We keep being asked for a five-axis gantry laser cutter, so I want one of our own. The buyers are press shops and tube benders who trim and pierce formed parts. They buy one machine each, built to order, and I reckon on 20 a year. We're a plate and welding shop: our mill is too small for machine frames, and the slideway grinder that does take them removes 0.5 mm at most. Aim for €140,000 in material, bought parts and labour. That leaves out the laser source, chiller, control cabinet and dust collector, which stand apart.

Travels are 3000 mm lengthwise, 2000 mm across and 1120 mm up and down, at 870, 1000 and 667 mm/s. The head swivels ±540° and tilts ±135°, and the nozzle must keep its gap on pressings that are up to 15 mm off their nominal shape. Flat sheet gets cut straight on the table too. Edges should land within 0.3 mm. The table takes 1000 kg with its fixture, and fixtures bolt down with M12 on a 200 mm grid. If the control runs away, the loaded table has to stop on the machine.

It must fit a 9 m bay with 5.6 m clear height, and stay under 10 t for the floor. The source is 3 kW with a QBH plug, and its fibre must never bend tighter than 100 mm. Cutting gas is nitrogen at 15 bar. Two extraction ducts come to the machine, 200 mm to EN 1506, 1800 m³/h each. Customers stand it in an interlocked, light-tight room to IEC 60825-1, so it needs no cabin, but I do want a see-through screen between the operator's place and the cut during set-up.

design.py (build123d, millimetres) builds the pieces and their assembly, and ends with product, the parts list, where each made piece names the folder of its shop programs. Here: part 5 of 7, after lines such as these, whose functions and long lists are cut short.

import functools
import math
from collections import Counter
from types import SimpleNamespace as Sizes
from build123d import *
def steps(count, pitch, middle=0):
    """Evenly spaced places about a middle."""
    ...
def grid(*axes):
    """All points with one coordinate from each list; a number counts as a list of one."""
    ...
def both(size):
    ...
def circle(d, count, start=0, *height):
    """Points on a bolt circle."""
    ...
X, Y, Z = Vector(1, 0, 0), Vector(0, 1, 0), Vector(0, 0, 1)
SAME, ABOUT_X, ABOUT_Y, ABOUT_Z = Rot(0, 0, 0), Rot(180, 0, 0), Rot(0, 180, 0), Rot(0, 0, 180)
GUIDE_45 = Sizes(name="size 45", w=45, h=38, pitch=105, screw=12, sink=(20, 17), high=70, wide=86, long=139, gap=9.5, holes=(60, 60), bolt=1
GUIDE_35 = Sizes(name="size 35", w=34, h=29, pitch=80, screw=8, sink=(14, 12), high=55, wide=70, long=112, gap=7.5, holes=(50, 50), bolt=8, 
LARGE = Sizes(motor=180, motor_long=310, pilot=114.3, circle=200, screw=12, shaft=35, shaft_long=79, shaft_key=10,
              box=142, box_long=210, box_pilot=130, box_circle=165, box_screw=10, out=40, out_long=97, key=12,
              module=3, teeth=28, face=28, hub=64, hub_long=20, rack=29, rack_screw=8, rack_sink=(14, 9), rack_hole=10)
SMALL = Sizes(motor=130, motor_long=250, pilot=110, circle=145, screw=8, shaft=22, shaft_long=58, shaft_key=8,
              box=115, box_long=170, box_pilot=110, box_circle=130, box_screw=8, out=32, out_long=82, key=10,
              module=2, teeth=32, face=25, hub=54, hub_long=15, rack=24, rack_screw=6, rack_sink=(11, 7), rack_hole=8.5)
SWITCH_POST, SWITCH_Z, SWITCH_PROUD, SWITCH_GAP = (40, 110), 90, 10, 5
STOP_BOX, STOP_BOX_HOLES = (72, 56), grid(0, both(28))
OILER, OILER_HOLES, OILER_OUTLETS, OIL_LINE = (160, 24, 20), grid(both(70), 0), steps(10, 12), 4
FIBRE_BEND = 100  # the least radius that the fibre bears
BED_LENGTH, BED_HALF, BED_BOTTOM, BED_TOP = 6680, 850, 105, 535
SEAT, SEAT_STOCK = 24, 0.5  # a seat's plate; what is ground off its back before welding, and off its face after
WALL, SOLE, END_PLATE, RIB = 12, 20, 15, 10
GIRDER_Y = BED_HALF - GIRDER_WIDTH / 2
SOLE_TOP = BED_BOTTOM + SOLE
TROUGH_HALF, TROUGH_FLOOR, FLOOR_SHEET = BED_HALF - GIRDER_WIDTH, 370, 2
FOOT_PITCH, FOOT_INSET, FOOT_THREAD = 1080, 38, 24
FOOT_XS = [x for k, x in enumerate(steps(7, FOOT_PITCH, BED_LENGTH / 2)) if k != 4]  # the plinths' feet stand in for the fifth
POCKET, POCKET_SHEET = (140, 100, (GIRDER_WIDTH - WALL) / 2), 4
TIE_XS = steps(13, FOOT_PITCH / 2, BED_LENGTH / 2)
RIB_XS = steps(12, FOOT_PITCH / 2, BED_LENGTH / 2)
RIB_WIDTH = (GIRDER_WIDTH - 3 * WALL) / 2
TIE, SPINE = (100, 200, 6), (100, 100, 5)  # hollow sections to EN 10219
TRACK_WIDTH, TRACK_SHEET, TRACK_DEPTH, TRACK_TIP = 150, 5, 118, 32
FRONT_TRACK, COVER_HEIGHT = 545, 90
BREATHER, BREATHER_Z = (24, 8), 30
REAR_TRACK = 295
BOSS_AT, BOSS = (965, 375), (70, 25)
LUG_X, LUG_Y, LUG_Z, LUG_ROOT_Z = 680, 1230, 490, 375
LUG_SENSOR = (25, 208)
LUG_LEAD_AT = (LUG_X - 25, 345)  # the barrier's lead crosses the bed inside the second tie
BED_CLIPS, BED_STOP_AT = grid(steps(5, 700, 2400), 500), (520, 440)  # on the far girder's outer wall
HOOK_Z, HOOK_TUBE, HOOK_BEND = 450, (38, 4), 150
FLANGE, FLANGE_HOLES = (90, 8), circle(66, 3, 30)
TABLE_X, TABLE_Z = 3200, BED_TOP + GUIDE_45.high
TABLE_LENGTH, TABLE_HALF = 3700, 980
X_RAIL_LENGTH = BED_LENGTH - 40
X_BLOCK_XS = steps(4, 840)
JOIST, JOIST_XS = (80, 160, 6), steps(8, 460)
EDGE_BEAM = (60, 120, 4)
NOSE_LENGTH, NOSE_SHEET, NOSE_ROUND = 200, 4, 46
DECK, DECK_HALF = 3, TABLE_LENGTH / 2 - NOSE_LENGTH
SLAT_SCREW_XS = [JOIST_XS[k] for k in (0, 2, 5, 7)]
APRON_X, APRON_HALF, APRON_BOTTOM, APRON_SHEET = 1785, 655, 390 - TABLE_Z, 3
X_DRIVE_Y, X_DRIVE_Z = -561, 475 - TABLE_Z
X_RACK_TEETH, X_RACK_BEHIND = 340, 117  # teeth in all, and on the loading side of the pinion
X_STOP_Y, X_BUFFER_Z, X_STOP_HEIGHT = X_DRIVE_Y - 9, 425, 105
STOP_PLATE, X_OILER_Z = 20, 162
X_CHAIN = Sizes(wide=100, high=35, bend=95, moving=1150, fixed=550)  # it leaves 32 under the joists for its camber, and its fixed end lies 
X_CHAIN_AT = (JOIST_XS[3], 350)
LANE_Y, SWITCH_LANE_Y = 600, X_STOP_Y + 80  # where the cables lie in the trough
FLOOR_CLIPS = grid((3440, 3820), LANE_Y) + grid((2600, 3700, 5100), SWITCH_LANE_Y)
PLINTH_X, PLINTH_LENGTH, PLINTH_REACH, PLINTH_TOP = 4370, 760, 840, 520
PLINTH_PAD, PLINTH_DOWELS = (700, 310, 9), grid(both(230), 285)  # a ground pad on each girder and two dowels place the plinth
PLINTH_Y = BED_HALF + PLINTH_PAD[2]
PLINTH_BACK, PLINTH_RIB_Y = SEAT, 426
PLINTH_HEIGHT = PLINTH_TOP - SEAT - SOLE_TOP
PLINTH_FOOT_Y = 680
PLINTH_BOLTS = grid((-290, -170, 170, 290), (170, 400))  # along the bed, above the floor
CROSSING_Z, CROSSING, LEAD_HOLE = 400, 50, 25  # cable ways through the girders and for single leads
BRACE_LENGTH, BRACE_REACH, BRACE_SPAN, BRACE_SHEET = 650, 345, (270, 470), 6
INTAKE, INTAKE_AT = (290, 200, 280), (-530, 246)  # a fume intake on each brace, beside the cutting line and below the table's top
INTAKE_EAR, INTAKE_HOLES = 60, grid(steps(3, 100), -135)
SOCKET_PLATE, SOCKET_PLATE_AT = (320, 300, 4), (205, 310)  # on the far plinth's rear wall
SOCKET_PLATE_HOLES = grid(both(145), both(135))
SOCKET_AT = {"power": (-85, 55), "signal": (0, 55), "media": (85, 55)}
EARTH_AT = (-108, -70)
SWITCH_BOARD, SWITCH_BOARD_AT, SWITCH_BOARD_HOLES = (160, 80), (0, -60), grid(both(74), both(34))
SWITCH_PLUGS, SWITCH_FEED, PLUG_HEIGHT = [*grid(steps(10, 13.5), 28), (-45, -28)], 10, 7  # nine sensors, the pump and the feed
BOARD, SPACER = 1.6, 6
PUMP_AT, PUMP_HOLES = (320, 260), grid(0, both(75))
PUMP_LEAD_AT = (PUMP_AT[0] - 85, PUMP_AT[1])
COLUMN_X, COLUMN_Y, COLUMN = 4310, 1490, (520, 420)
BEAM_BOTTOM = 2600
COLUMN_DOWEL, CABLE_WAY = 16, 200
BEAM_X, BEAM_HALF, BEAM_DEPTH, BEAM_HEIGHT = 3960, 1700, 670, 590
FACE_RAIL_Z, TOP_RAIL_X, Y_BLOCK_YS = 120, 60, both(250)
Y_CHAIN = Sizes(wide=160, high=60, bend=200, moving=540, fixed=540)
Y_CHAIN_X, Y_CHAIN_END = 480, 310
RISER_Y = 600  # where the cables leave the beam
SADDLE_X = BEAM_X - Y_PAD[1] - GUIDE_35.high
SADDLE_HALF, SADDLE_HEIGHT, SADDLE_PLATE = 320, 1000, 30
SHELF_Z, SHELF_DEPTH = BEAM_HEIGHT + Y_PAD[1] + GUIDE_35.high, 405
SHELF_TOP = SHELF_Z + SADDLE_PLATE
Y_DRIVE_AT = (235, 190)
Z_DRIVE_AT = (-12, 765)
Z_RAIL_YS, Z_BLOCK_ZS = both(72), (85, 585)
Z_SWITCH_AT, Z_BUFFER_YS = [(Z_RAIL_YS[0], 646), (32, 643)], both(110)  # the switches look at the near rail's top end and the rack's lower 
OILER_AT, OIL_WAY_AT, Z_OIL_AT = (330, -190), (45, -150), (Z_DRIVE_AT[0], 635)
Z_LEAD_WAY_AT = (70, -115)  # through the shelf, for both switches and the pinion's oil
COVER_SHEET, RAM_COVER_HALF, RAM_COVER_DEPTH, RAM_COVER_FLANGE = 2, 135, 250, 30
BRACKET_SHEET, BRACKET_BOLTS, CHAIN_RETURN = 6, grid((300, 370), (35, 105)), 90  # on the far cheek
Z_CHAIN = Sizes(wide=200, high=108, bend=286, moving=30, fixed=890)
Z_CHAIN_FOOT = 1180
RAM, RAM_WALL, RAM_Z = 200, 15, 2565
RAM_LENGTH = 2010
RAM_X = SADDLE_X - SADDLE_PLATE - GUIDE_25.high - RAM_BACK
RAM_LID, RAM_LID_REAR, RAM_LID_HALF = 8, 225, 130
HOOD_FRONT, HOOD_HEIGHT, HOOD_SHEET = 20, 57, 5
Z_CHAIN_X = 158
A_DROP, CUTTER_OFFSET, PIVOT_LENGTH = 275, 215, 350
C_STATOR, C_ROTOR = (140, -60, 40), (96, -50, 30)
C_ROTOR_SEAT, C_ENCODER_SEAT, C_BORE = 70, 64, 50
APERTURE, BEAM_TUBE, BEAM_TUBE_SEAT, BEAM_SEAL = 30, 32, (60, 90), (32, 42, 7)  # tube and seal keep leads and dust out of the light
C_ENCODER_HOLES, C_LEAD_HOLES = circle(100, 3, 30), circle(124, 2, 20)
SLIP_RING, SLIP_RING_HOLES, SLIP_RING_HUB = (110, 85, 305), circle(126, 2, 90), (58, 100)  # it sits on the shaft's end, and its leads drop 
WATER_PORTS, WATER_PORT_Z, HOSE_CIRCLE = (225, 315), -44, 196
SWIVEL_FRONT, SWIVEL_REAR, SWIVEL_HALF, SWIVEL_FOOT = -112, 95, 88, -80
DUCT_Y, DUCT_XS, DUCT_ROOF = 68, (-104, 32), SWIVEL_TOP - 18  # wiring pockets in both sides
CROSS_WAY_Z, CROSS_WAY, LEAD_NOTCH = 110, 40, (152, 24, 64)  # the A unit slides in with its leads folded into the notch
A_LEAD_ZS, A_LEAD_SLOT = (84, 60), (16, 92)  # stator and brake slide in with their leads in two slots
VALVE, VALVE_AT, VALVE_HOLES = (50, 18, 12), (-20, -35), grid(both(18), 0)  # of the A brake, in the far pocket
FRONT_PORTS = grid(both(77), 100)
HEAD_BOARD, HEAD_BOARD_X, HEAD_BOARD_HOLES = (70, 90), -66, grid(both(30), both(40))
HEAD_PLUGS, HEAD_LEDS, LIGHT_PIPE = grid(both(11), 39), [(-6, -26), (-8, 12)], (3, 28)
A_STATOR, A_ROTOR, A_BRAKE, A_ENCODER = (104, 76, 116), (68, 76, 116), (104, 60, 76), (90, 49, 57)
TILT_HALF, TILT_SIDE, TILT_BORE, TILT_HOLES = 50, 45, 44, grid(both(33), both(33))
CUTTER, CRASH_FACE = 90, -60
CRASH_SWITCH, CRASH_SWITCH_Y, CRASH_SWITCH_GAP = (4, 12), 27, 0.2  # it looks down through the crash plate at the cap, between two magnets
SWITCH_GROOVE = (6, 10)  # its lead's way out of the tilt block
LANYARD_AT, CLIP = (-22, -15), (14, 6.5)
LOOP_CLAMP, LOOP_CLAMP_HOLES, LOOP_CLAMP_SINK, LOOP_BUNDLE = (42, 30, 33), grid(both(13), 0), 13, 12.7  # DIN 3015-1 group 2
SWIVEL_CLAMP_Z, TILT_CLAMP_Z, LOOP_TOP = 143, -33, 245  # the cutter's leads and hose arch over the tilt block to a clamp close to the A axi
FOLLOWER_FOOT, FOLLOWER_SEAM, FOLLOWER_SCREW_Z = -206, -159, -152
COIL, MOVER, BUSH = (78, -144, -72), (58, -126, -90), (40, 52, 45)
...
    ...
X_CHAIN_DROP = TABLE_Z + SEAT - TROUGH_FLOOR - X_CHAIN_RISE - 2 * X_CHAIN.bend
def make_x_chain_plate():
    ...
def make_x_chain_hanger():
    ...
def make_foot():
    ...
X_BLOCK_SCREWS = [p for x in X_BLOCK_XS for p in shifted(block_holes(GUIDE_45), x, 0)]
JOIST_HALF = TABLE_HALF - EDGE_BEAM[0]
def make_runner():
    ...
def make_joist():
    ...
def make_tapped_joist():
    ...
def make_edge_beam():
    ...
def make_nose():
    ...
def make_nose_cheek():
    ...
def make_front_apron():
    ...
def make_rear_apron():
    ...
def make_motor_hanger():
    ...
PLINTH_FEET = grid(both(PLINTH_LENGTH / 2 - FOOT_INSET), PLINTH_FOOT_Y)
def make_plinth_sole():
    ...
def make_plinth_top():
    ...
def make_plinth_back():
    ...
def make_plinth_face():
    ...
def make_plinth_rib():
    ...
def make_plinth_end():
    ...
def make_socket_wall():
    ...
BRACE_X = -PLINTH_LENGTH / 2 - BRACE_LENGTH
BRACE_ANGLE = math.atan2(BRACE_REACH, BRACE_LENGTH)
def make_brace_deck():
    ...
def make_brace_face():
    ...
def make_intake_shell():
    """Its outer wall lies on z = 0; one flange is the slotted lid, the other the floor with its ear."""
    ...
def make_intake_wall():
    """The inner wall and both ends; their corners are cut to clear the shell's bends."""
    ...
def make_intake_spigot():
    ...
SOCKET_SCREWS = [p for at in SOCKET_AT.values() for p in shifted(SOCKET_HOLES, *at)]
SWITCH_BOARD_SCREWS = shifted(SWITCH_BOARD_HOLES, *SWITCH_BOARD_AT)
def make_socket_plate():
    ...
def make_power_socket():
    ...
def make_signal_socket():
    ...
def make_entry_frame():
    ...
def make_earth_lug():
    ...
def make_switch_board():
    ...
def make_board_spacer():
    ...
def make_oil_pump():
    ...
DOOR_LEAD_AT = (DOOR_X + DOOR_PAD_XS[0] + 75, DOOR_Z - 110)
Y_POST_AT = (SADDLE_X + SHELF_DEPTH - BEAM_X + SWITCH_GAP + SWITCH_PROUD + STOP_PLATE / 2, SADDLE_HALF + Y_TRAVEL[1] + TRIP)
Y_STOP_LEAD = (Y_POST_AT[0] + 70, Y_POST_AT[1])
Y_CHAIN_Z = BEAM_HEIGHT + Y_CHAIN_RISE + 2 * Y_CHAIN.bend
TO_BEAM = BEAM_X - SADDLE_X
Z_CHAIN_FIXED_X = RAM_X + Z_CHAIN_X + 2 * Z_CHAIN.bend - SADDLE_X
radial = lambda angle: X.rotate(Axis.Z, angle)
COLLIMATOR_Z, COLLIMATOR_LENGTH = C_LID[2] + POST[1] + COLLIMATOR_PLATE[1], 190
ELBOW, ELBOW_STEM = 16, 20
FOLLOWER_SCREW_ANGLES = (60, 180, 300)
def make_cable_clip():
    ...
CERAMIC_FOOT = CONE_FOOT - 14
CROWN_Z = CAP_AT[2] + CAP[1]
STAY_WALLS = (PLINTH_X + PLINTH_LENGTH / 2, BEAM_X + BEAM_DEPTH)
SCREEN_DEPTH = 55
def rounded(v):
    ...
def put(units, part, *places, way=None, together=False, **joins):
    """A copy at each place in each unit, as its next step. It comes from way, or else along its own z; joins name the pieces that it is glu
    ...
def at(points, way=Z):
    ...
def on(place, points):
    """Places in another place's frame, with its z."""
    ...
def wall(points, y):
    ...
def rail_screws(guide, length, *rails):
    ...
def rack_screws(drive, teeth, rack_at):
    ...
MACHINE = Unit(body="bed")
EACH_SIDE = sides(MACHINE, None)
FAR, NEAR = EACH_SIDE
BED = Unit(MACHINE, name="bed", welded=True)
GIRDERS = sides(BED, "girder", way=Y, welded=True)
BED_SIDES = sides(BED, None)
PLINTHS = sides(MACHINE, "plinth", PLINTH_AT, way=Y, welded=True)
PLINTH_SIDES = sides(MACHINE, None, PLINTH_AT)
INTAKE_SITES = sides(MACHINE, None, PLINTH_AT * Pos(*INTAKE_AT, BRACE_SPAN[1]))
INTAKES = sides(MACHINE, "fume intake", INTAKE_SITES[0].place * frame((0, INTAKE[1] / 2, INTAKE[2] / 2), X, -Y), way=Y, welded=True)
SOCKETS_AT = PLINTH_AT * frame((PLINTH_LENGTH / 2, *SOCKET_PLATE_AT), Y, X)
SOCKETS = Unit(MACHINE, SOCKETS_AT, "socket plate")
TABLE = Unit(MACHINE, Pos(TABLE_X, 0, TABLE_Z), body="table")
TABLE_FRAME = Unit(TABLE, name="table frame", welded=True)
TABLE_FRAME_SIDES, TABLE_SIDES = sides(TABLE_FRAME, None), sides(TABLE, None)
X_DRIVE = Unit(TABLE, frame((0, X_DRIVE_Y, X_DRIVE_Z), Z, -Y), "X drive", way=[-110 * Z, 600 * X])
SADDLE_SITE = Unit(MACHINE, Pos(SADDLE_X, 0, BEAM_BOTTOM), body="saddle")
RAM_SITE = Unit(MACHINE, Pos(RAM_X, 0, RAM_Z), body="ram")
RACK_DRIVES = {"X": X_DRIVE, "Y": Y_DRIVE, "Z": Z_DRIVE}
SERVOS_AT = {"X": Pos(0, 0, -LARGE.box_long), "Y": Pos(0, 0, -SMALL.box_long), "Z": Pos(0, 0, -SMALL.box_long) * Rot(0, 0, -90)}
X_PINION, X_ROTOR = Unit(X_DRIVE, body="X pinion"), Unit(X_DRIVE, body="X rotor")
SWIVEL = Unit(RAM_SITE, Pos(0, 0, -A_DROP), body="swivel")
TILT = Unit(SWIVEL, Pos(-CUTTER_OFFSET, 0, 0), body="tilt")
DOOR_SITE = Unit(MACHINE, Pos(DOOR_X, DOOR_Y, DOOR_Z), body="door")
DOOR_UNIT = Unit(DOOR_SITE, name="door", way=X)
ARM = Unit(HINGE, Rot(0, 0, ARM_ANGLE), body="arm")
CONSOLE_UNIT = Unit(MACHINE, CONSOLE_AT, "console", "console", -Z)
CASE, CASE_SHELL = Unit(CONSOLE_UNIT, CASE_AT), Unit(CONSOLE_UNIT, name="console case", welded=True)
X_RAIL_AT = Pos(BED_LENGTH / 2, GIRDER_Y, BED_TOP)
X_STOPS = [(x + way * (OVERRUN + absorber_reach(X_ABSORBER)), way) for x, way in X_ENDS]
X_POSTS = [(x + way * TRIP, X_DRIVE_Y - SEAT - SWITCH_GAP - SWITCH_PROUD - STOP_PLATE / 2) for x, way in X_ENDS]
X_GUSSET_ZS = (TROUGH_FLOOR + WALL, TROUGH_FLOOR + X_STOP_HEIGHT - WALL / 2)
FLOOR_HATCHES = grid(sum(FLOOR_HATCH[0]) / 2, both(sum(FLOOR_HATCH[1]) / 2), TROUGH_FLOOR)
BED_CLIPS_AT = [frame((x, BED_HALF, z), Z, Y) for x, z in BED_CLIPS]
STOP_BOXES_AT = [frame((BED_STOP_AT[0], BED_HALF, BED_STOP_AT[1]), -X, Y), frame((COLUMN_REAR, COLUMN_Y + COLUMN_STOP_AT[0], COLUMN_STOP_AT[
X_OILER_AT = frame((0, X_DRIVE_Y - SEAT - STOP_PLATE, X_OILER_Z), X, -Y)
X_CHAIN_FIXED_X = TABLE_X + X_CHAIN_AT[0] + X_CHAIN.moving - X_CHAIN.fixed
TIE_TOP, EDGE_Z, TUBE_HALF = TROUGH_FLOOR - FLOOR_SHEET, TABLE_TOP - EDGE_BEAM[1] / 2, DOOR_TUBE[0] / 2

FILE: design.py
LADDER_AT = Pos(LADDER_FOOT) * Rot(0, -LADDER_LEAN, 0)
STILES_AT = [LADDER_AT * Pos(0, y, 0) for y in steps(2, LADDER_WIDTH - STILE[1])]
DOOR_RAILS_AT = [frame((0, 0, z), X, Y) for z in DOOR_RAIL_ZS]
DOOR_ANGLES_AT = [[frame((s * (DOOR_STOP_X + DOOR_ANGLE[2]), 0, z), -s * X, Y) for z in DOOR_STOP_ZS] for s in both(1)]
DOOR_PADS_AT = [Pos(DOOR_X + x, -COLUMN_OUT, DOOR_Z) for x in DOOR_PAD_XS]
DOOR_SWITCH_AT = DOOR_PADS_AT[0] * frame((0, -DOOR_PAD[1], 0), X, -Y)
DOOR_TAG_AT = frame((DOOR_PAD_XS[0], 0, 0), X, Y)
CROWN_AT = frame((CROWN_X, CROWN_Y, CROWN_Z), -X, Y)
CASE_FLOOR = COVER_SHEET + CONSOLE_PLATE - CONSOLE[1]
STOP_BUTTON_AT = facing((*STOP_BUTTON, 0), -Z)


def flanges(guard):
    return [frame((x, BED_HALF + FLANGE[1] / 2, HOOK_Z), -X, Y) for x in guard.xs]


def tubes(guard):
    return [frame((x, BED_HALF + FLANGE[1], HOOK_Z), Y, Z) for x in guard.xs]


def stays(k):
    return [frame((STAY_WALLS[k], COLUMN_Y + s * (LADDER_WIDTH / 2 + STAY[1]), STAY_ZS[k]), s * Y, X) for s in both(1)]


def outward(axis):
    """The way out to that end of an axis on which the place lies."""
    return lambda place: axis * math.copysign(1, place.position.dot(axis))


def beside_column(rise):
    return lambda place: [rise * Z, 500 * (outward(X)(place) if abs(place.position.X) > COLUMN[0] / 2 else -Y)]


def off_rail(end, up):
    """A block slides to its rail's end, and is lifted off there."""
    return lambda place: [Plane(place).x_dir * (math.copysign(end, place.position.dot(Plane(place).x_dir)) - place.position.dot(Plane(place).x_dir)), Plane(place).z_dir * up]


# ================================================================ cables and hoses
POWER_LEAD, DATA_LEAD, SENSOR_LEAD, EARTH_LEAD = "#e07820 plastic", "#3c8a48 plastic", "black rubber", "#9cc030 plastic"
FIBRE, HOSE, OIL_TUBE = "#e0c020 plastic", "#3070c0 plastic", "#d8d0b0 plastic"


def cable(d, finish, *route, bend=0):
    """A cable along corners (x, y, z) or (x, y, z, radius); a name among them is the body that carries the corners after it. bend: its least radius."""
    corners = []
    for item in route:
        if isinstance(item, str):
            body = item
        else:
            x, y, z, *radius = item
            corners.append((body, Vector(x, y, z), max(bend, *radius or [3.5 * d])))
    ways = [(b[1] - a[1]).normalized() for a, b in zip(corners, corners[1:])]
    through = [(*corners[0][:2], ways[0])]
    for (body, corner, radius), come, go in zip(corners[1:], ways, ways[1:]):
        reach = radius * math.tan(math.radians(come.get_angle(go)) / 2)
        through += [(body, corner - come * reach, come), (body, corner + go * reach, go)]
    through.append((*corners[-1][:2], ways[-1]))
    through = [now for now, then in zip(through, through[1:] + [None]) if not then or (then[1] - now[1]).dot(now[2]) > 1]
    return {"d": d, "finish": finish, "through": [[body, [round(c, 1) for c in point], rounded(way)] for body, point, way in through]}


def lanes(sizes, gap):
    """The middles of cables that lie side by side, by name."""
    ds = list(sizes.values())
    return {name: sum(ds[:k]) + ds[k] / 2 + k * gap - (sum(ds) + gap * (len(ds) - 1)) / 2 for k, name in enumerate(sizes)}


def in_unit(unit, *points):
    return [unit.point(*p) for p in points]


# Water and gas come in 8 mm tube, which is stepped down to 6 at the head; the reducers are left out
TROUGH_CABLES = {"X": 12, "X data": 8, "table oil": OIL_LINE, "X high": 5, "X low": 5}
HEAD_CABLES = {"water in": 8, "water out": 8, "C data": 6, "focus": 6, "A": 10, "fibre": 10, "head data": 10, "C": 10, "gas": 8, "air": 6}
BEAM_CABLES = {"saddle oil": OIL_LINE, "Z low": 5, "Z high": 5, "Y data": 8, "Y": 12, "Z data": 8, "Z": 12, **HEAD_CABLES}
IN_CROSSING = dict(zip(TROUGH_CABLES, [(10, -7), (-3, -12), (-12, -8), (8, 10), (-8, 10)]))

def cables():
    u, v = lanes(TROUGH_CABLES, 1) | lanes(BEAM_CABLES, 0.9), lanes(HEAD_CABLES, 7)
    v = {name: y - v["fibre"] for name, y in v.items()}
    plinth_y, plinth_z = PLINTH_Y + SOCKET_PLATE_AT[0], SOLE_TOP + PLINTH_HEIGHT / 2
    beam_z, chain_x, chain_z = BEAM_BOTTOM + BEAM_HEIGHT / 2, BEAM_X + Y_CHAIN_X, BEAM_BOTTOM + Y_CHAIN_Z
    return_z, floor_z, leg_x = chain_z + CHAIN_RETURN, TROUGH_FLOOR + 2.5, SADDLE_X + Z_CHAIN_FIXED_X
    moving_x, moving_z = TABLE_X + X_CHAIN_AT[0], TABLE_Z + SEAT - X_CHAIN_DROP

    def inlet(name, right=0, up=0):
        """From the back of a socket into the plinth."""
        mouth = SOCKETS.point(SOCKET_AT[name][0] + right, SOCKET_AT[name][1] + up, -SOCKET_PLATE[2] - 10)
        return ["bed", mouth, mouth - 110 * X]

    def terminal(k):
        """From a plug on the switch board into the plinth."""
        mouth = (SOCKETS_AT * Pos(*SWITCH_BOARD_AT, -SPACER) * ABOUT_Y * Pos(*SWITCH_PLUGS[k], BOARD + PLUG_HEIGHT)).position
        return ["bed", mouth, mouth - 70 * X]

    def from_pump(y, z):
        """From the pump's side down into the plinth."""
        x, y = PLINTH_X + PUMP_LEAD_AT[0], PLINTH_Y + PUMP_LEAD_AT[1] + y
        return ["bed", (PLINTH_X + PUMP_AT[0] - 48, y, PLINTH_TOP + z), (x, y, PLINTH_TOP + z), (x, y, PLINTH_TOP - 120)]

    def servo_socket(axis, k, out=0):
        mouth = servo_sockets(LARGE if axis == "X" else SMALL)[k]
        return (RACK_DRIVES[axis].place * SERVOS_AT[axis] * Pos(mouth) * Pos(out, 0, 0)).position

    def up_column(x, off=0):
        return [(COLUMN_X + x, plinth_y + off, plinth_z + off), (COLUMN_X + x, COLUMN_Y + off, plinth_z + off, 100), (COLUMN_X + x, COLUMN_Y + off, beam_z + off, 100)]

    def through_y_chain(name):
        x, bow_y, low = chain_x + u[name], Y_CHAIN_END - Y_CHAIN.fixed - Y_CHAIN.bend, chain_z - 2 * Y_CHAIN.bend
        return [*up_column(u[name]), (COLUMN_X + 40 + u[name], RISER_Y + 230, beam_z), (x, RISER_Y, beam_z, 100), (x, RISER_Y, low, 70),
                (x, bow_y, low, Y_CHAIN.bend), "saddle", (x, bow_y, chain_z, Y_CHAIN.bend)]

    def to_saddle(name, y):
        """Out of the beam's chain, and back over it as far as y."""
        x = chain_x + u[name]
        return [*through_y_chain(name), (x, Y_CHAIN_END + 70, chain_z, CHAIN_RETURN / 2), (x, Y_CHAIN_END + 70, return_z, CHAIN_RETURN / 2), (x, y, return_z)]

    def down_to_shelf(name, y, z):
        return [*to_saddle(name, y), (SADDLE_X + SHELF_DEPTH + 25, y, return_z - 60), SADDLE_SITE.point(SHELF_DEPTH + 25, y, z)]

    def through_z_chain(y):
        top = BEAM_BOTTOM + Z_CHAIN_FOOT + Z_CHAIN.fixed + Z_CHAIN.bend
        return [(leg_x, y, top, Z_CHAIN.bend), "ram", (RAM_X + Z_CHAIN_X, y, top, Z_CHAIN.bend)]

    def to_head(name, finish, start, x, y, *last):
        """Through both chains and the ram's hood, and down the ram at x and y."""
        hood_z = RAM_Z + RAM_LENGTH + RAM_LID + HOOD_HEIGHT / 2 - 2
        return cable(HEAD_CABLES[name], finish, *start, *to_saddle(name, 220), (leg_x, v[name], return_z, 50), *through_z_chain(v[name]), (RAM_X + Z_CHAIN_X, v[name], hood_z, 50),
                     (RAM_X + 55, v[name], hood_z, 50), (RAM_X + 55, v[name], hood_z - 400), *in_unit(RAM_SITE, (x, y, 700), *last))

    def fibre():
        """It takes a wide loop behind the chain bracket, and crosses the hood on a slant."""
        x, y, z = chain_x + u["fibre"], Y_CHAIN_END + FIBRE_BEND + 20, chain_z + CHAIN_RETURN / 2
        loop_x = x + 2 * FIBRE_BEND + 10
        return cable(HEAD_CABLES["fibre"], FIBRE, *inlet("media", 0, 20), *through_y_chain("fibre"), (x, y, chain_z), (loop_x, y, z), (loop_x, 0, z), (leg_x, 0, z), *through_z_chain(0),
                     *in_unit(RAM_SITE, (Z_CHAIN_X, 0, RAM_LENGTH + 106), (0, 0, RAM_LENGTH - 70), (0, 0, COLLIMATOR_Z + COLLIMATOR_LENGTH)), bend=FIBRE_BEND)

    def in_trough(name, last_y):
        """Through the far girder, under the floor clips, and across behind the chain's fixed end."""
        (x, z), y, low, back_x = IN_CROSSING[name], LANE_Y + u[name], TROUGH_FLOOR + TROUGH_CABLES[name] / 2, FLOOR_CLIPS[0][0] - 120 - u[name]
        return [(PLINTH_X + x, plinth_y - 60, CROSSING_Z + z), (PLINTH_X + x, y, CROSSING_Z + z), (PLINTH_X - 130, y, low), (back_x, y, low), (back_x, last_y, low)]

    def to_table(name, last_y):
        y, low, bow_x = X_CHAIN_AT[1] - u[name], moving_z - 2 * X_CHAIN.bend, X_CHAIN_FIXED_X + X_CHAIN.fixed + X_CHAIN.bend
        return [*in_trough(name, y), (X_CHAIN_FIXED_X - 110, y, TROUGH_FLOOR + TROUGH_CABLES[name] / 2), (X_CHAIN_FIXED_X - 40, y, floor_z + 12),
                (X_CHAIN_FIXED_X + 80, y, low), (bow_x, y, low, X_CHAIN.bend), "table", (bow_x, y, moving_z, X_CHAIN.bend),
                (moving_x - 100 + u[name], y, moving_z), (moving_x - 100 + u[name], last_y, moving_z)]

    def x_motor(name, finish, start, k):
        socket = servo_socket("X", k)
        return cable(TROUGH_CABLES[name], finish, *start, *to_table(name, socket.Y), (moving_x + 95, socket.Y, moving_z), (moving_x + 95, socket.Y, socket.Z + 130), socket + 130 * Z, socket)

    def x_switch(name, k, way):
        (x, y), lane, z = X_POSTS[k], SWITCH_LANE_Y + 3 * way, TROUGH_FLOOR + SWITCH_Z
        tail = y - STOP_PLATE / 2 - SENSOR_TAIL
        return cable(5, SENSOR_LEAD, *terminal(k), *in_trough(name, lane), (x + 45 * way, lane, floor_z), (x + 45 * way, tail - 20, floor_z),
                     (x, tail - 20, z - 45), (x, tail - 20, z), (x, tail, z))

    def along_bed(off):
        """Through the clips on the far girder, over the plinth's top, and in beside the pump."""
        y, z, (x_in, y_in) = BED_HALF + CLIP[1] + 0.5, BED_CLIPS[0][1] + CLIP[0] + off, (PLINTH_X + PUMP_LEAD_AT[0] - 12, PLINTH_Y + PUMP_LEAD_AT[1] + 2 * off)
        return [(LUG_X + 60, y, z), (BED_CLIPS[-1][0] + 60, y, z), (PLINTH_X - PLINTH_LENGTH / 2 - 60, y + 60 + 2 * off, PLINTH_TOP + 3),
                (x_in - 150, y_in, PLINTH_TOP + 3), (x_in - 40, y_in, PLINTH_TOP + 25), (x_in, y_in, PLINTH_TOP + 25), (x_in, y_in, PLINTH_TOP - 120)]

    def barrier():
        """Down the near lug, and straight across the bed inside a tie."""
        (lead_x, lead_z), x, z = LUG_LEAD_AT, LUG_X + LUG_SENSOR[0], LUG_Z + LUG_SENSOR[1]
        return cable(5, SENSOR_LEAD, "bed", (x, -LUG_Y - WALL / 2 - SENSOR_TAIL, z), (x, -LUG_Y - 60, z), (x, -LUG_Y - 60, z - 80), (lead_x, -LUG_Y - 25, LUG_Z - 25),
                     (lead_x, -BED_HALF - 30, lead_z), (lead_x, BED_HALF + 25, lead_z), (lead_x, BED_HALF + 15, along_bed(-2.5)[0][2]), *along_bed(-2.5), *terminal(6)[:0:-1])

    def y_switch(k, s):
        x, y, z = BEAM_X + Y_STOP_LEAD[0], s * Y_STOP_LEAD[1], BEAM_BOTTOM + BEAM_HEIGHT + SWITCH_Z
        return cable(5, SENSOR_LEAD, *terminal(k), *up_column(x - COLUMN_X + 4 * s, 40), (x, y, beam_z + 40), (x, y, z), (BEAM_X + Y_POST_AT[0] + STOP_PLATE / 2 + SENSOR_TAIL, y, z))

    def z_switch(name, k, off):
        """Over the shelf beside the Z drive, and down through it."""
        x, lane, over, (y, z) = Z_LEAD_WAY_AT[0] + off, Z_LEAD_WAY_AT[1] + 2, SHELF_TOP + 30 - off, Z_SWITCH_AT[k]
        return cable(5, SENSOR_LEAD, *terminal(4 + k), *down_to_shelf(name, lane, over), *in_unit(SADDLE_SITE, (x, lane, over), (x, lane, z), (x, y, z), (SENSOR_TAIL, y, z)))

    def to_console(off):
        """Down the near column, and through hinge, arm and coupling."""
        x = ARM_PIVOT[0] - 17 + off
        return [*down_near_column(20 - off, hinge_z), (x, -COLUMN_Y - 120, hinge_z), (x, ARM_PIVOT[1], hinge_z), "arm", ARM.point(-7, off - 15, 0), ARM.point(ARM_START + 50, off, 0),
                (*ARM.point(ARM_REACH, off, 0), ARM_BEND), CONSOLE_UNIT.point(0, off, 60), "console", CONSOLE_UNIT.point(15, off, -10)]

    def down_near_column(x, z):
        return [*up_column(x, -40), (COLUMN_X + x, -COLUMN_Y, beam_z - 40, 100), (COLUMN_X + x, -COLUMN_Y, z)]

    def table_oil():
        """The main to the table's metering block, a line to each guide block, and one that drips on the pinion."""
        y, nipple_z, pinion_y = X_OILER_AT.position.Y - OILER[2] / 2, -14, X_DRIVE_Y - LARGE.out_long + LARGE.face / 2
        routes = []
        for k, (x, s) in enumerate(grid(X_BLOCK_XS, both(1))):
            way = math.copysign(1, x)
            lane, end = y - 10 * (k % 4 + 1), x - way * GUIDE_45.long / 2
            turn = end - way * ((40 if x in X_BLOCK_XS[1:3] else 110) + 5 * s)
            over = [(turn, y + 80, 60), (turn, LANE_Y, 60)] if s > 0 else []
            routes.append([(OILER_OUTLETS[k + 1], y, SEAT - 3), (way * 150, lane, SEAT - 3), (turn, lane, SEAT - 3), *over, (turn, s * (TROUGH_HALF + 2), nipple_z - 10),
                           (turn, s * GIRDER_Y, nipple_z), (end, s * GIRDER_Y, nipple_z)])
        routes.append([(OILER_OUTLETS[0], y, 0), (-90, y, X_DRIVE_Z), (-90, pinion_y, X_DRIVE_Z), (-pitch_radius(LARGE) - 2 * LARGE.module, pinion_y, X_DRIVE_Z)])
        return [cable(OIL_LINE, OIL_TUBE, *from_pump(-6, 40), *to_table("table oil", y), *in_unit(TABLE, (-150, y, moving_z - TABLE_Z), (-150, y, X_OILER_Z), (-OILER[0] / 2, y, X_OILER_Z))),
                *[cable(OIL_LINE, OIL_TUBE, "table", *in_unit(TABLE, (route[0][0], y, X_OILER_Z - OILER[1] / 2), *route)) for route in routes]]

    def saddle_oil():
        """The main to the saddle's metering block, a line to each guide block of Y and Z, and two that drip on the pinions."""
        z, under, end, rail_x, drip = SHELF_TOP + OILER[2] - 4, SHELF_Z - 13, Y_BLOCK_YS[1] - GUIDE_35.long / 2, TO_BEAM + TOP_RAIL_X, pitch_radius(SMALL) + 2.5 * SMALL.module
        routes = [*[[under, (rail_x - 50, s * (end - 40), under), (rail_x, s * (end - 40), under), (rail_x, s * end, under)] for s in both(1)],
                  *[[560, (13, s * (end - 40), 400), (13, s * (end - 40), FACE_RAIL_Z), (13, s * end, FACE_RAIL_Z)] for s in both(1)],
                  *[[560, (16, y, 400), (16, y, Z_BLOCK_ZS[0]), (-SADDLE_PLATE, y, Z_BLOCK_ZS[0])] for y in Z_RAIL_YS],
                  *[[Z_BLOCK_ZS[1], (25, y, Z_BLOCK_ZS[1]), (-SADDLE_PLATE, y, Z_BLOCK_ZS[1])] for y in Z_RAIL_YS],
                  [under, (60, 100, under), (Y_DRIVE_AT[0], 100, under - 5), (Y_DRIVE_AT[0], Y_DRIVE_AT[1] - drip, under - 5)]]
        routes = [[(x, y, z), (x, y, down), *rest] for (x, y), (down, *rest) in zip(shifted(circle(14, len(routes)), *OIL_WAY_AT), routes)]
        routes.append([*grid(Z_LEAD_WAY_AT[0], Z_LEAD_WAY_AT[1] - 5, (z, Z_OIL_AT[1])), (Z_LEAD_WAY_AT[0], *Z_OIL_AT),
                       (-SADDLE_PLATE - 25, *Z_OIL_AT), (-SADDLE_PLATE - 25, Z_DRIVE_AT[0], Z_DRIVE_AT[1] - drip)])
        return [cable(OIL_LINE, OIL_TUBE, *from_pump(6, 40), *down_to_shelf("saddle oil", OILER_AT[1], z), SADDLE_SITE.point(OILER_AT[0] + OILER[1] / 2, OILER_AT[1], z)),
                *[cable(OIL_LINE, OIL_TUBE, "saddle", *in_unit(SADDLE_SITE, (OILER_AT[0] - OILER[1] / 2, OILER_AT[1] + y, z), (200, OILER_AT[1] + y, z), *route))
                  for y, route in zip(OILER_OUTLETS, routes)]]

    def in_swivel(x, s, *last):
        """From the slip ring straight down between the C shaft and the beam tube, into a side pocket."""
        y, way_z = s * math.sqrt(((C_BORE + BEAM_TUBE) / 4) ** 2 - x ** 2), CROSS_WAY_Z - 8
        return ["swivel", RAM_SITE.point(x, y, SLIP_RING_HUB[1]), *in_unit(SWIVEL, (x, y, way_z), (x, s * (DUCT_Y + 11), way_z), *last)]

    def into_round(x, y, z, d):
        """From a lane in the ram square into something round on its axis."""
        return [(x, y, z), tuple(Vector(x, y).normalized() * d / 2 + Z * z)]

    def across_a(s, aside, out, drop):
        """From a port on the swivel's front up through its clamp, in a free arch over the tilt block, and down through that one's clamp; out and aside are the place in the bundle."""
        rear, front, y = CUTTER_OFFSET + SWIVEL_FRONT - LOOP_CLAMP[2] / 2 + out, -TILT_HALF - LOOP_CLAMP[2] / 2 - out, s * aside
        port_z, arch = FRONT_PORTS[1][1] + aside - 3, (rear - front) / 2
        return ["swivel", SWIVEL.point(SWIVEL_FRONT - ELBOW + 3 + out, s * (FRONT_PORTS[1][0] - 20), port_z), (*TILT.point(rear, y, port_z), SWIVEL_CLAMP_Z - LOOP_CLAMP[1] / 2 - port_z),
                *[(*TILT.point(x, y, LOOP_TOP + out), arch) for x in (rear, front)], "tilt", *in_unit(TILT, (front, y, TILT_CLAMP_Z + LOOP_CLAMP[1] / 2), (front, y, -drop))]

    (c_x, c_y), duct, (port_y, port_z) = C_LEAD_HOLES[0], DUCT_Y + 11, FRONT_PORTS[1]
    lead_x, back_x = [-z for z in A_LEAD_ZS]
    valve_x, valve_y, valve_z = VALVE_AT[0], DUCT_Y + VALVE[2] / 2, VALVE_AT[1]
    bed_stop, column_stop = (STOP_BOXES_AT[0] * Pos(-STOP_BOX[0] / 2, 0, 20)).position, STOP_BOXES_AT[1].position
    amp_x, amp_z = PREAMP_X + PREAMP[0] / 2, sum(PREAMP_ZS) / 2
    switch_z, groove_z = CRASH_FACE + CRASH_SWITCH_GAP + CRASH_SWITCH[1], SWITCH_GROOVE[1] - TILT_HALF - 1
    door_lead, screen = Vector(DOOR_LEAD_AT[0], DOOR_Y + 24, DOOR_LEAD_AT[1]), CASE.point(0, SCREEN_Z + 120, SCREEN_DEPTH)
    hinge_z, (power_u, power_v), (earth_u, earth_v) = ARM_PIVOT[2] + ARM_LEAD_Z, SOCKET_AT["power"], EARTH_AT
    water_in, water_on = [tuple(radial(angle) * HOSE_CIRCLE / 2 + Z * (WATER_PORT_Z + 20)) for angle in WATER_PORTS]
    board_plug = lambda k, out: (SWIVEL.place * Pos(HEAD_BOARD_X, 0, SWIVEL_FOOT - SPACER) * ABOUT_X * Pos(HEAD_PLUGS[k][0], HEAD_PLUGS[k][1] + math.copysign(out, HEAD_PLUGS[k][1]), BOARD + 3)).position
    return [
        cable(4, EARTH_LEAD, "bed", *in_unit(SOCKETS, (power_u, power_v - 40, -SOCKET_PLATE[2] - 10), (power_u, power_v - 40, -45), (earth_u + 8, earth_v + 58, -45),
                                             (earth_u, earth_v + 42, -3.2), (earth_u, earth_v + 22, -3.2))),
        x_motor("X", POWER_LEAD, inlet("power", 0, -20), 0), x_motor("X data", DATA_LEAD, inlet("signal", 0, -20), 1),
        cable(8, SENSOR_LEAD, *inlet("signal", 8, -24), terminal(SWITCH_FEED)[1] - 120 * X, terminal(SWITCH_FEED)[1]),
        x_switch("X low", 0, -1), x_switch("X high", 1, 1), y_switch(2, 1), y_switch(3, -1),
        barrier(),
        cable(5, SENSOR_LEAD, "bed", bed_stop, bed_stop + 40 * X, (LUG_X - 40, *along_bed(2.5)[0][1:]), *along_bed(2.5), *inlet("signal", -8, 44)[:0:-1]),
        cable(5, SENSOR_LEAD, *inlet("signal", 8, 44), *up_column(60, -40)[:2], (COLUMN_X + 60, COLUMN_Y - 40, column_stop.Z - 200), column_stop - 80 * X, column_stop),
        cable(6, SENSOR_LEAD, *inlet("signal", 8, 32), *down_near_column(-20, door_lead.Z), (door_lead.X, -COLUMN_Y - 120, door_lead.Z), door_lead,
              (DOOR_X + DOOR_PAD_XS[0] + 55, door_lead.Y - 2, door_lead.Z), (DOOR_X + DOOR_PAD_XS[0], door_lead.Y, door_lead.Z), (DOOR_X + DOOR_PAD_XS[0], door_lead.Y, DOOR_Z - 44)),
        *[cable(d, SENSOR_LEAD, *from_pump(y, z), *terminal(k)[:0:-1]) for d, y, z, k in ((4, -13, 130, 7), (4, 13, 70, 8), (6, 0, 100, 9))],
        cable(8, SENSOR_LEAD, *inlet("signal", -8, 20), *to_console(0), screen + Vector(35, 0, 50), screen + 35 * X, screen),
        cable(5, SENSOR_LEAD, *inlet("signal", -8, 32), *to_console(-7), *in_unit(CASE, (STOP_BUTTON[0] - 40, 200, 85), (*STOP_BUTTON, 85), (*STOP_BUTTON, 45))),
        cable(6, SENSOR_LEAD, "console", *in_unit(CASE, (0, SCREEN_Z - 150, SCREEN_DEPTH), (0, SCREEN_Z - 150, 85), (0, KEYS_Z, 85), (0, KEYS_Z, 30))),
        *table_oil(), *saddle_oil(),

        *[cable(BEAM_CABLES[name], finish, *start, *to_saddle(name, servo_socket("Y", k).Y), servo_socket("Y", k, 55), servo_socket("Y", k))
          for name, finish, start, k in (("Y", POWER_LEAD, inlet("power", -8, -7), 0), ("Y data", DATA_LEAD, inlet("signal", -8, -10), 1))],
        *[cable(BEAM_CABLES[name], finish, *start, *to_saddle(name, 100 - 50 * k), servo_socket("Z", k, return_z - servo_socket("Z", k).Z), servo_socket("Z", k))
          for name, finish, start, k in (("Z", POWER_LEAD, inlet("power", 8, -7), 0), ("Z data", DATA_LEAD, inlet("signal", 8, -10), 1))],
        z_switch("Z low", 0, -3), z_switch("Z high", 1, 3),

        fibre(),
        to_head("C", POWER_LEAD, inlet("power", 8, 10), 75, c_y, (75, c_y, 150), (c_x, c_y, 105), (c_x, c_y, C_STATOR[2])),
        to_head("C data", DATA_LEAD, inlet("signal", 8, 5), -75, -36, (-75, -36, 220), (-75, -c_y, 150), (-c_x, -c_y, 105), (-c_x, -c_y, 66), (-51.7, -18.8, 55)),
        *[to_head(name, finish, start, x, y, *into_round(x, y, z, d)) for name, finish, start, x, y, z, d in (
            ("A", POWER_LEAD, inlet("power", -8, 10), 76, -30, 270, SLIP_RING[0]), ("head data", DATA_LEAD, inlet("signal", -8, 5), -76, 34, 270, SLIP_RING[0]),
            ("gas", HOSE, inlet("media", -8, 0), 26, 78, 150, SLIP_RING[0]), ("water out", HOSE, inlet("media", 8, -15), -26, -78, 150, SLIP_RING[0]),
            ("focus", SENSOR_LEAD, inlet("signal", 8, 18), 60, 0, COLLIMATOR_Z + 100, 60), ("air", HOSE, inlet("media", 8, 0), -24, 76, COLLIMATOR_Z + 70, 60),
            ("water in", HOSE, inlet("media", -8, -15), -45, -45, COLLIMATOR_Z + 165, 36))],
        cable(6, HOSE, "ram", *in_unit(RAM_SITE, *into_round(-24, 76, COLLIMATOR_Z + 40, 60)[::-1], *into_round(-24, 76, 150, SLIP_RING[0]))),
        cable(6, HOSE, "ram", *in_unit(RAM_SITE, *into_round(*water_in[:2], COLLIMATOR_Z + 40, 60)[::-1], water_in)),
        cable(6, HOSE, "ram", *in_unit(RAM_SITE, water_on, (*water_on[:2], 125), (18, -76, 125), (12, -53.5, 125))),

        cable(8, POWER_LEAD, *in_swivel(0, 1, (lead_x, duct + 4, 45), (lead_x, duct + 4, 0), (lead_x, A_STATOR[0] / 2 - 1, 0))),
        *[cable(5, HOSE, *in_swivel(12.5 * s, -1, (lead_x + 3 * s, -duct - 4, 45), (lead_x + 3 * s, -duct - 4, 0), (lead_x + 3 * s, -A_STATOR[0] / 2, 0))) for s in both(1)],
        cable(4, HOSE, *in_swivel(7, 1, (valve_x + 8, valve_y, 20), (valve_x + 8, valve_y, valve_z + VALVE[1] / 2))),
        cable(3, SENSOR_LEAD, *in_swivel(12, 1, (24, valve_y, 20), (24, valve_y, valve_z), (valve_x + VALVE[0] / 2, valve_y, valve_z))),
        cable(4, HOSE, "swivel", *in_unit(SWIVEL, (valve_x - VALVE[0] / 2, valve_y, valve_z), (back_x - 4, duct, valve_z), (back_x - 4, duct, 0), (back_x - 4, A_BRAKE[0] / 2, 0))),
        cable(5, HOSE, *in_swivel(-7.5, 1, (-60, port_y, port_z), (SWIVEL_FRONT + ELBOW_STEM, port_y, port_z))),
        cable(4, DATA_LEAD, *in_swivel(0, -1, (back_x + 5, -duct, 40), (back_x + 5, -duct, 0), (back_x + 5, -A_ENCODER[0] / 2, 0))),
        cable(5, POWER_LEAD, *in_swivel(-6, -1, (-60, -port_y, port_z), (SWIVEL_FRONT + 6, -port_y, port_z))),
        cable(4, SENSOR_LEAD, *in_swivel(6, -1, (10, -duct, 0), (HEAD_BOARD_X + HEAD_PLUGS[0][0], -duct, -55)), board_plug(0, duct - abs(HEAD_PLUGS[0][1])), board_plug(0, 4)),
        cable(4, SENSOR_LEAD, "swivel", board_plug(1, 4), board_plug(1, duct - abs(HEAD_PLUGS[1][1])),
              *in_unit(SWIVEL, (HEAD_BOARD_X + HEAD_PLUGS[1][0], -duct, -50), (-72, -duct, 0), (-72, -port_y, port_z - 3), (SWIVEL_FRONT + 6, -port_y, port_z - 3))),
        # Three torsion-rated leads and the gas hose cross A as one bundle; the braided sleeve round them from clamp to clamp is left out
        cable(6, SENSOR_LEAD, *across_a(-1, 3, 0, 70), *in_unit(TILT, (-55, -75, COIL[2] - 40), (0, -75, COIL[2] - 40), (0, -COIL[0] / 2, COIL[2] - 40))),
        cable(2, SENSOR_LEAD, *across_a(-1, 0, -4, 57), *in_unit(TILT, (-35, 60, -57), (0, 75, groove_z)),
              (*TILT.point(0, CRASH_SWITCH_Y, groove_z), groove_z - switch_z), TILT.point(0, CRASH_SWITCH_Y, switch_z)),
        cable(3, SENSOR_LEAD, *across_a(-1, 0, 4, 120), TILT.point(-10, -70, -200), "follower", *in_unit(TILT, (amp_x, -50, amp_z), (amp_x, -PREAMP[1] / 2, amp_z))),
        cable(2, SENSOR_LEAD, "follower", *in_unit(TILT, (amp_x, 0, amp_z - PREAMP[2] / 2), (amp_x, 0, GAS_PORT_Z), (24, 0, CONE_FOOT + 10), (24, 0, CERAMIC_FOOT + 3), (9.5, 0, CERAMIC_FOOT + 3))),
        cable(6, HOSE, *across_a(1, 3, 0, 70), *in_unit(TILT, (-15, 70, -100), (55, 60, -190)), "follower", *in_unit(TILT, (70, 22 + ELBOW - 3, GAS_PORT_Z), (20, 22 + ELBOW - 3, GAS_PORT_Z))),
        # A lanyard catches the cutter when a crash throws it off its magnets
        cable(2, "steel", "tilt", *in_unit(TILT, (LANYARD_AT[0], -TILT_SIDE - 1, LANYARD_AT[1]), (-10, -60, -40), (30, -60, -85)), TILT.point(radial(FOLLOWER_SCREW_ANGLES[2]) * (CUTTER / 2 + 1) + Z * FOLLOWER_SCREW_Z)),
    ]


if __name__ == "__main__":
    cap, button, sunk = make_cap_screw, make_button_screw, make_sunk_screw
    door_ends = list(zip((DOOR_SITE, DOOR_UNIT), DOOR_ANGLES_AT))
    # Screws on table, saddle, ram, head and door, and all set screws, go in with medium threadlocker
    assembly = Compound(children=[
        # bed: MAG fillet welds, stitched on the floor sheet
        *put(GIRDERS, make_girder_sole(), Pos(0, GIRDER_Y, BED_BOTTOM + SOLE / 2)),  # Girder sole

        *put(GIRDERS, make_girder_web(), Pos(0, GIRDER_Y, SOLE_TOP)),  # Girder web
        *put(GIRDERS, make_girder_cap(), Pos(0, GIRDER_Y, BED_TOP)),  # Girder cap
        *[c for girder, turn in zip(GIRDERS, (SAME, ABOUT_Z)) for c in put(girder, make_x_shoulder(), *on(X_RAIL_AT * turn, grid(both(X_RAIL_LENGTH / 4), 0, 0)))],  # X shoulder
        *put(GIRDERS, make_girder_rib(), *at(grid(RIB_XS, about(GIRDER_Y, WALL + RIB_WIDTH), SOLE_TOP)), way=lambda p: Y * (p.position.Y - GIRDER_Y)),  # Girder rib
        *put(GIRDERS, make_girder_sleeve(), *[facing((PLINTH_X + x, GIRDER_Y + s * WALL / 2, z), s * Y) for x, z in PLINTH_BOLTS for s in both(1)]),  # Girder sleeve
        *put(GIRDERS, make_foot_pocket(), *[frame((x, GIRDER_Y + WALL / 2, SOLE_TOP + POCKET[1] / 2), -X, Y) for x in FOOT_XS]),  # Foot pocket
        *put(GIRDERS, make_girder_web(), Pos(0, TROUGH_HALF + WALL / 2, SOLE_TOP), way=-Y, clear_of=["Girder rib", "Girder sleeve"]),  # Girder web
        *put(GIRDERS[0], make_far_girder_side(), Pos(0, BED_HALF - WALL / 2, SOLE_TOP), way=Y, clear_of=["Girder rib", "Girder sleeve"]),  # Far girder side
        *put(GIRDERS[1], make_near_girder_side(), Pos(0, BED_HALF - WALL / 2, SOLE_TOP), way=Y, clear_of=["Girder rib", "Girder sleeve"]),  # Near girder side
        *put(GIRDERS, make_lifting_boss(), *at(wall([BOSS_AT], BED_HALF), Y)),  # Lifting boss
        *put(GIRDERS, make_plinth_pad(), Pos(PLINTH_X, BED_HALF + PLINTH_PAD[2] / 2, 0), way=Y),  # Plinth pad
        *put(GIRDERS, make_lug_arm(), Pos(LUG_X, BED_HALF, LUG_ROOT_Z), way=Y),  # Lug arm
        *put(GIRDERS, make_lug(), Pos(LUG_X, LUG_Y, LUG_Z), way=Y),  # Lug
        *put(BED, make_bed_tie(), *[frame((x, -TROUGH_HALF, TIE_TOP - TIE[1] / 2), -X, Y) for x in TIE_XS], way=[600 * Z]),  # Bed tie
        *put(BED, make_bed_spine(), *[frame((x + TIE[0] / 2, 0, TIE_TOP - SPINE[1] / 2), Y, X) for x in TIE_XS[:-1]], way=[600 * Z]),  # Bed spine
        *put(BED, make_trough_floor(), Pos(0, 0, TROUGH_FLOOR), way=[400 * Z]),  # Trough floor
        *put(BED, make_bed_end(), *at(grid(about(BED_LENGTH / 2, BED_LENGTH - END_PLATE), 0, BED_BOTTOM)), way=lambda p: X * (p.position.X - BED_LENGTH / 2), clear_of=["Girder web"]),  # Bed end
        *put(BED_SIDES, make_front_track(), frame((0, GIRDER_Y, BED_TOP), -X, -Z), way=-X),  # Front track
        *put(BED_SIDES, make_rear_track(), frame((BED_LENGTH, GIRDER_Y, BED_TOP), X, -Z), way=X),  # Rear track
        *put(BED_SIDES, make_track_tip(), *at(grid((-FRONT_TRACK - TRACK_SHEET / 2, BED_LENGTH + REAR_TRACK + TRACK_SHEET / 2), GIRDER_Y, BED_TOP)), way=outward(X)),  # Track tip
        *put(BED, make_x_rack_pad(), X_RACK_AT, way=[50 * Y, 300 * Z]),  # X rack pad
        *put(BED, make_x_stop(), *at([(x + s * STOP_PLATE / 2, -TROUGH_HALF, TROUGH_FLOOR) for x, s in X_STOPS]), way=[400 * Z]),  # X stop
        *put(BED, make_stop_gusset(), *[frame((x + s * STOP_PLATE, -TROUGH_HALF, z), s * X, s * Z) for x, s in X_STOPS for z in X_GUSSET_ZS], way=[200 * Y, 400 * Z]),  # Stop gusset
        *put(BED, make_switch_post(), *at(level(X_POSTS, TROUGH_FLOOR)), way=[400 * Z]),  # Switch post
        *put(BED, make_x_chain_plate(), Pos(X_CHAIN_FIXED_X, X_CHAIN_AT[1], TROUGH_FLOOR), way=[400 * Z]),  # X chain plate
        *put(EACH_SIDE, make_foot(), *at(grid(FOOT_XS, BED_HALF - FOOT_INSET, 0)), way=-Z),  # Foot
        *put(EACH_SIDE, make_nut(FOOT_THREAD), *at(grid(FOOT_XS, BED_HALF - FOOT_INSET, SOLE_TOP + POCKET_SHEET)), way=[40 * Z, 100 * Y]),  # Nut M24

        # plinths: MAG fillet welds
        *put(PLINTH_SIDES, make_dowel(COLUMN_DOWEL, 30), *at(wall(PLINTH_DOWELS, -PLINTH_PAD[2]), Y), press=["Plinth pad"]),  # Dowel 16x30
        *put(PLINTHS, make_plinth_sole(), Pos(0, 0, BED_BOTTOM + SOLE / 2)),  # Plinth sole
        *put(PLINTHS, make_plinth_back(), Pos(0, PLINTH_BACK / 2, SOLE_TOP)),  # Plinth back
        *put(PLINTHS, make_plinth_rib(), Pos(0, PLINTH_RIB_Y, SOLE_TOP)),  # Plinth rib
        *put(PLINTHS, make_plinth_end(), Pos((WALL - PLINTH_LENGTH) / 2, 0, SOLE_TOP)),  # Plinth end
        *put(PLINTHS[1], make_plinth_end(), Pos((PLINTH_LENGTH - WALL) / 2, 0, SOLE_TOP)),  # Plinth end
        *put(PLINTHS[0], make_socket_wall(), Pos((PLINTH_LENGTH - WALL) / 2, 0, SOLE_TOP)),  # Socket wall
        *put(PLINTHS, make_foot_pocket(), *[frame((s * (PLINTH_LENGTH / 2 - POCKET[2]), PLINTH_FOOT_Y, SOLE_TOP + POCKET[1] / 2), s * Y, s * X) for s in both(1)]),  # Foot pocket
        *put(PLINTHS, make_plinth_face(), Pos(0, PLINTH_REACH - WALL / 2, SOLE_TOP)),  # Plinth face
        *put(PLINTHS, make_plinth_top(), Pos(0, 0, PLINTH_TOP - SEAT / 2), clear_of=["Plinth rib"]),  # Plinth top
        *put(PLINTHS, make_brace_deck(), *at(grid(BRACE_X, 0, (BRACE_SPAN[0] + BRACE_SHEET / 2, BRACE_SPAN[1] - BRACE_SHEET / 2))), way=-X),  # Brace deck
        *put(PLINTHS, make_brace_face(), Pos(BRACE_X, 0, sum(BRACE_SPAN) / 2) * Rot(0, 0, math.degrees(BRACE_ANGLE)), way=Y - X),  # Brace face
        *put(PLINTH_SIDES, cap(20, 200), *at(wall(PLINTH_BOLTS, TROUGH_HALF - PLINTH_Y), -Y), way=[-230 * Y, 500 * Z]),  # Cap screw M20x200
        *put(MACHINE, make_floor_hatch(), *at(FLOOR_HATCHES), rests=["Bed tie"]),  # Floor hatch
        *put(PLINTH_SIDES, make_foot(), *at(level(PLINTH_FEET, 0)), way=-Z),  # Foot
        *put(PLINTH_SIDES, make_nut(FOOT_THREAD), *at(level(PLINTH_FEET, SOLE_TOP + POCKET_SHEET)), way=lambda p: [40 * Z, 100 * outward(X)(p)]),  # Nut M24
        *put(INTAKES, make_intake_shell()),  # Intake shell
        *put(INTAKES, make_intake_wall(), Pos(0, 0, INTAKE[1]) * ABOUT_Y, way=X),  # Intake wall
        *put(INTAKES, make_intake_spigot(), ABOUT_Y),  # Intake spigot
        *put(INTAKE_SITES, button(6, 12), *at(level(INTAKE_HOLES, COVER_SHEET))),  # Button screw M6x12
        *put(SOCKETS, make_socket_plate()),  # Socket plate
        *put(SOCKETS, make_power_socket(), Pos(*SOCKET_AT["power"], SOCKET_PLATE[2])),  # Power socket
        *put(SOCKETS, make_signal_socket(), Pos(*SOCKET_AT["signal"], SOCKET_PLATE[2])),  # Signal socket
        *put(SOCKETS, make_entry_frame(), Pos(*SOCKET_AT["media"], SOCKET_PLATE[2])),  # Entry frame
        *put(SOCKETS, cap(4, 8), *at(level(SOCKET_SCREWS, SOCKET_PLATE[2] + 4))),  # Cap screw M4x8
        *put(SOCKETS, button(6, 12), Pos(*EARTH_AT, SOCKET_PLATE[2])),  # Button screw M6x12
        *put(SOCKETS, make_earth_lug(), Pos(*EARTH_AT, 0) * ABOUT_Y),  # Earth lug
        *put(SOCKETS, make_nut(6), Pos(*EARTH_AT, -1) * ABOUT_Y),  # Nut M6
        *put(SOCKETS, make_board_spacer(), *at(level(SWITCH_BOARD_SCREWS, 0), -Z)),  # Board spacer
        *put(SOCKETS, make_switch_board(), Pos(*SWITCH_BOARD_AT, -SPACER) * ABOUT_Y),  # Switch board
        *put(SOCKETS, cap(3, 12), *at(level(SWITCH_BOARD_SCREWS, -SPACER - BOARD), -Z)),  # Cap screw M3x12
        *put(MACHINE, button(6, 12), *on(SOCKETS_AT, level(SOCKET_PLATE_HOLES, SOCKET_PLATE[2]))),  # Button screw M6x12
        *put(PLINTH_SIDES[0], make_oil_pump(), Pos(*PUMP_AT, PLINTH_TOP)),  # Oil pump
        *put(PLINTH_SIDES[0], cap(8, 20), *on(Pos(*PUMP_AT, PLINTH_TOP + 6), PUMP_HOLES)),  # Cap screw M8x20
        *put(PLINTH_SIDES[0], make_large_grommet(), Pos(*PUMP_LEAD_AT, PLINTH_TOP), press=["Plinth top"]),  # Large grommet
        *put(EACH_SIDE, make_small_grommet(), *at(wall([LUG_LEAD_AT], BED_HALF), Y), way=[20 * Y, -200 * Z], press=["Far girder side", "Near girder side"]),  # Small grommet
        *put(FAR, make_large_grommet(), facing((PLINTH_X, TROUGH_HALF, CROSSING_Z), -Y), way=[-30 * Y, 300 * Z], press=["Girder web"]),  # Large grommet
        *put(EACH_SIDE, make_breather(), *[facing((x, GIRDER_Y, BED_TOP + BREATHER_Z), way) for x, way in ((-FRONT_TRACK - TRACK_SHEET, -X), (BED_LENGTH + REAR_TRACK + TRACK_SHEET, X))]),  # Breather
        *put(MACHINE, make_floor_clip(), *at(level(FLOOR_CLIPS, TROUGH_FLOOR)), press=["Trough floor"]),  # Floor clip
        *put(MACHINE, make_cable_clip(), *BED_CLIPS_AT),  # Cable clip
        *put(MACHINE, button(4, 8), *[clip * Pos(0, 0, 1.5) for clip in BED_CLIPS_AT]),  # Button screw M4x8

        # X axis
        *put(EACH_SIDE, make_x_rail(), X_RAIL_AT),  # X rail
        *put(EACH_SIDE, cap(12, 40), *rail_screws(GUIDE_45, X_RAIL_LENGTH, X_RAIL_AT)),  # Cap screw M12x40
        *put(MACHINE, make_x_rack(), X_RACK_AT, way=Z),  # X rack
        *put(MACHINE, cap(8, 35), *rack_screws(LARGE, X_RACK_TEETH, X_RACK_AT)),  # Cap screw M8x35
        *put(MACHINE, make_x_absorber(), *[facing((x, X_STOP_Y, X_BUFFER_Z), -s * X) for x, s in X_STOPS]),  # X absorber
        *put(MACHINE, make_x_lock_ring(), *[facing((x + s * STOP_PLATE, X_STOP_Y, X_BUFFER_Z), s * X) for x, s in X_STOPS], way=lambda p: [200 * Plane(p).z_dir]),  # X lock ring
        *put(MACHINE, make_limit_switch(), *[facing((x, y - STOP_PLATE / 2, TROUGH_FLOOR + SWITCH_Z), -Y) for x, y in X_POSTS], way=[-32 * Y, 200 * Z]),  # Limit switch
        *put(NEAR, make_light_barrier(), facing((LUG_X + LUG_SENSOR[0], LUG_Y + WALL / 2, LUG_Z + LUG_SENSOR[1]), Y)),  # Light barrier
        *put(FAR, make_reflector(), facing((LUG_X + LUG_SENSOR[0], LUG_Y - WALL / 2, LUG_Z + LUG_SENSOR[1]), -Y)),  # Reflector
        *put(TABLE_SIDES, make_x_block(), *at(grid(X_BLOCK_XS[1:3], GIRDER_Y, -GUIDE_45.high)), way=off_rail(3580, 200)),  # X block
        *put(TABLE_SIDES, make_x_block(), *at(grid(X_BLOCK_XS[::3], GIRDER_Y, -GUIDE_45.high)), way=off_rail(3580, 200)),  # X block

        # table: MAG fillet welds
        *put(TABLE_FRAME_SIDES[0], make_runner(), Pos(0, GIRDER_Y, SEAT / 2)),  # Runner
        *put(TABLE_FRAME, make_tapped_joist(), *[frame((x, -JOIST_HALF, SEAT + JOIST[1] / 2), -X, Y) for x in SLAT_SCREW_XS], way=Z),  # Tapped joist
        *put(TABLE_FRAME, make_joist(), *[frame((x, -JOIST_HALF, SEAT + JOIST[1] / 2), -X, Y) for x in JOIST_XS if x not in SLAT_SCREW_XS], way=Z),  # Joist
        *put(TABLE_FRAME_SIDES[1], make_runner(), Pos(0, GIRDER_Y, SEAT / 2), way=-Z),  # Runner
        *put(TABLE_FRAME_SIDES, make_edge_beam(), frame((-DECK_HALF, TABLE_HALF - EDGE_BEAM[0] / 2, EDGE_Z), Y, X), way=Y),  # Edge beam
        *put(TABLE_FRAME, make_nose(), *[frame((s * TABLE_LENGTH / 2, 0, EDGE_Z), Y, -s * X) for s in both(1)], way=outward(X)),  # Nose
        *put(TABLE_FRAME_SIDES, make_nose_cheek(), *[frame((s * DECK_HALF, TABLE_HALF - NOSE_SHEET / 2, EDGE_Z), s * X, Z) for s in both(1)], way=Y),  # Nose cheek
        *put(TABLE_FRAME, make_front_apron(), Pos(-APRON_X, 0, 0), way=-Z),  # Front apron
        *put(TABLE_FRAME, make_rear_apron(), Pos(APRON_X, 0, 0), way=-Z),  # Rear apron
        *put(TABLE_FRAME, make_motor_hanger(), Pos(0, X_DRIVE_Y - SEAT, X_DRIVE_Z), way=[300 * Z]),  # Motor hanger
        *put(TABLE_FRAME, make_x_chain_hanger(), Pos(*X_CHAIN_AT, SEAT) * ABOUT_X),  # X chain hanger
        *put(TABLE_SIDES, cap(10, 40), *on(Pos(0, GIRDER_Y, SEAT), X_BLOCK_SCREWS)),  # Cap screw M10x40
        *put(X_DRIVE, make_large_gearbox()),  # Large gearbox
        *put(X_PINION, make_large_gear_output(), together=True),  # Large gear output
        *put(X_ROTOR, make_large_gear_input(), together=True),  # Large gear input
        *put(X_DRIVE, make_large_servo(), SERVOS_AT["X"], way=-Z),  # Large servo
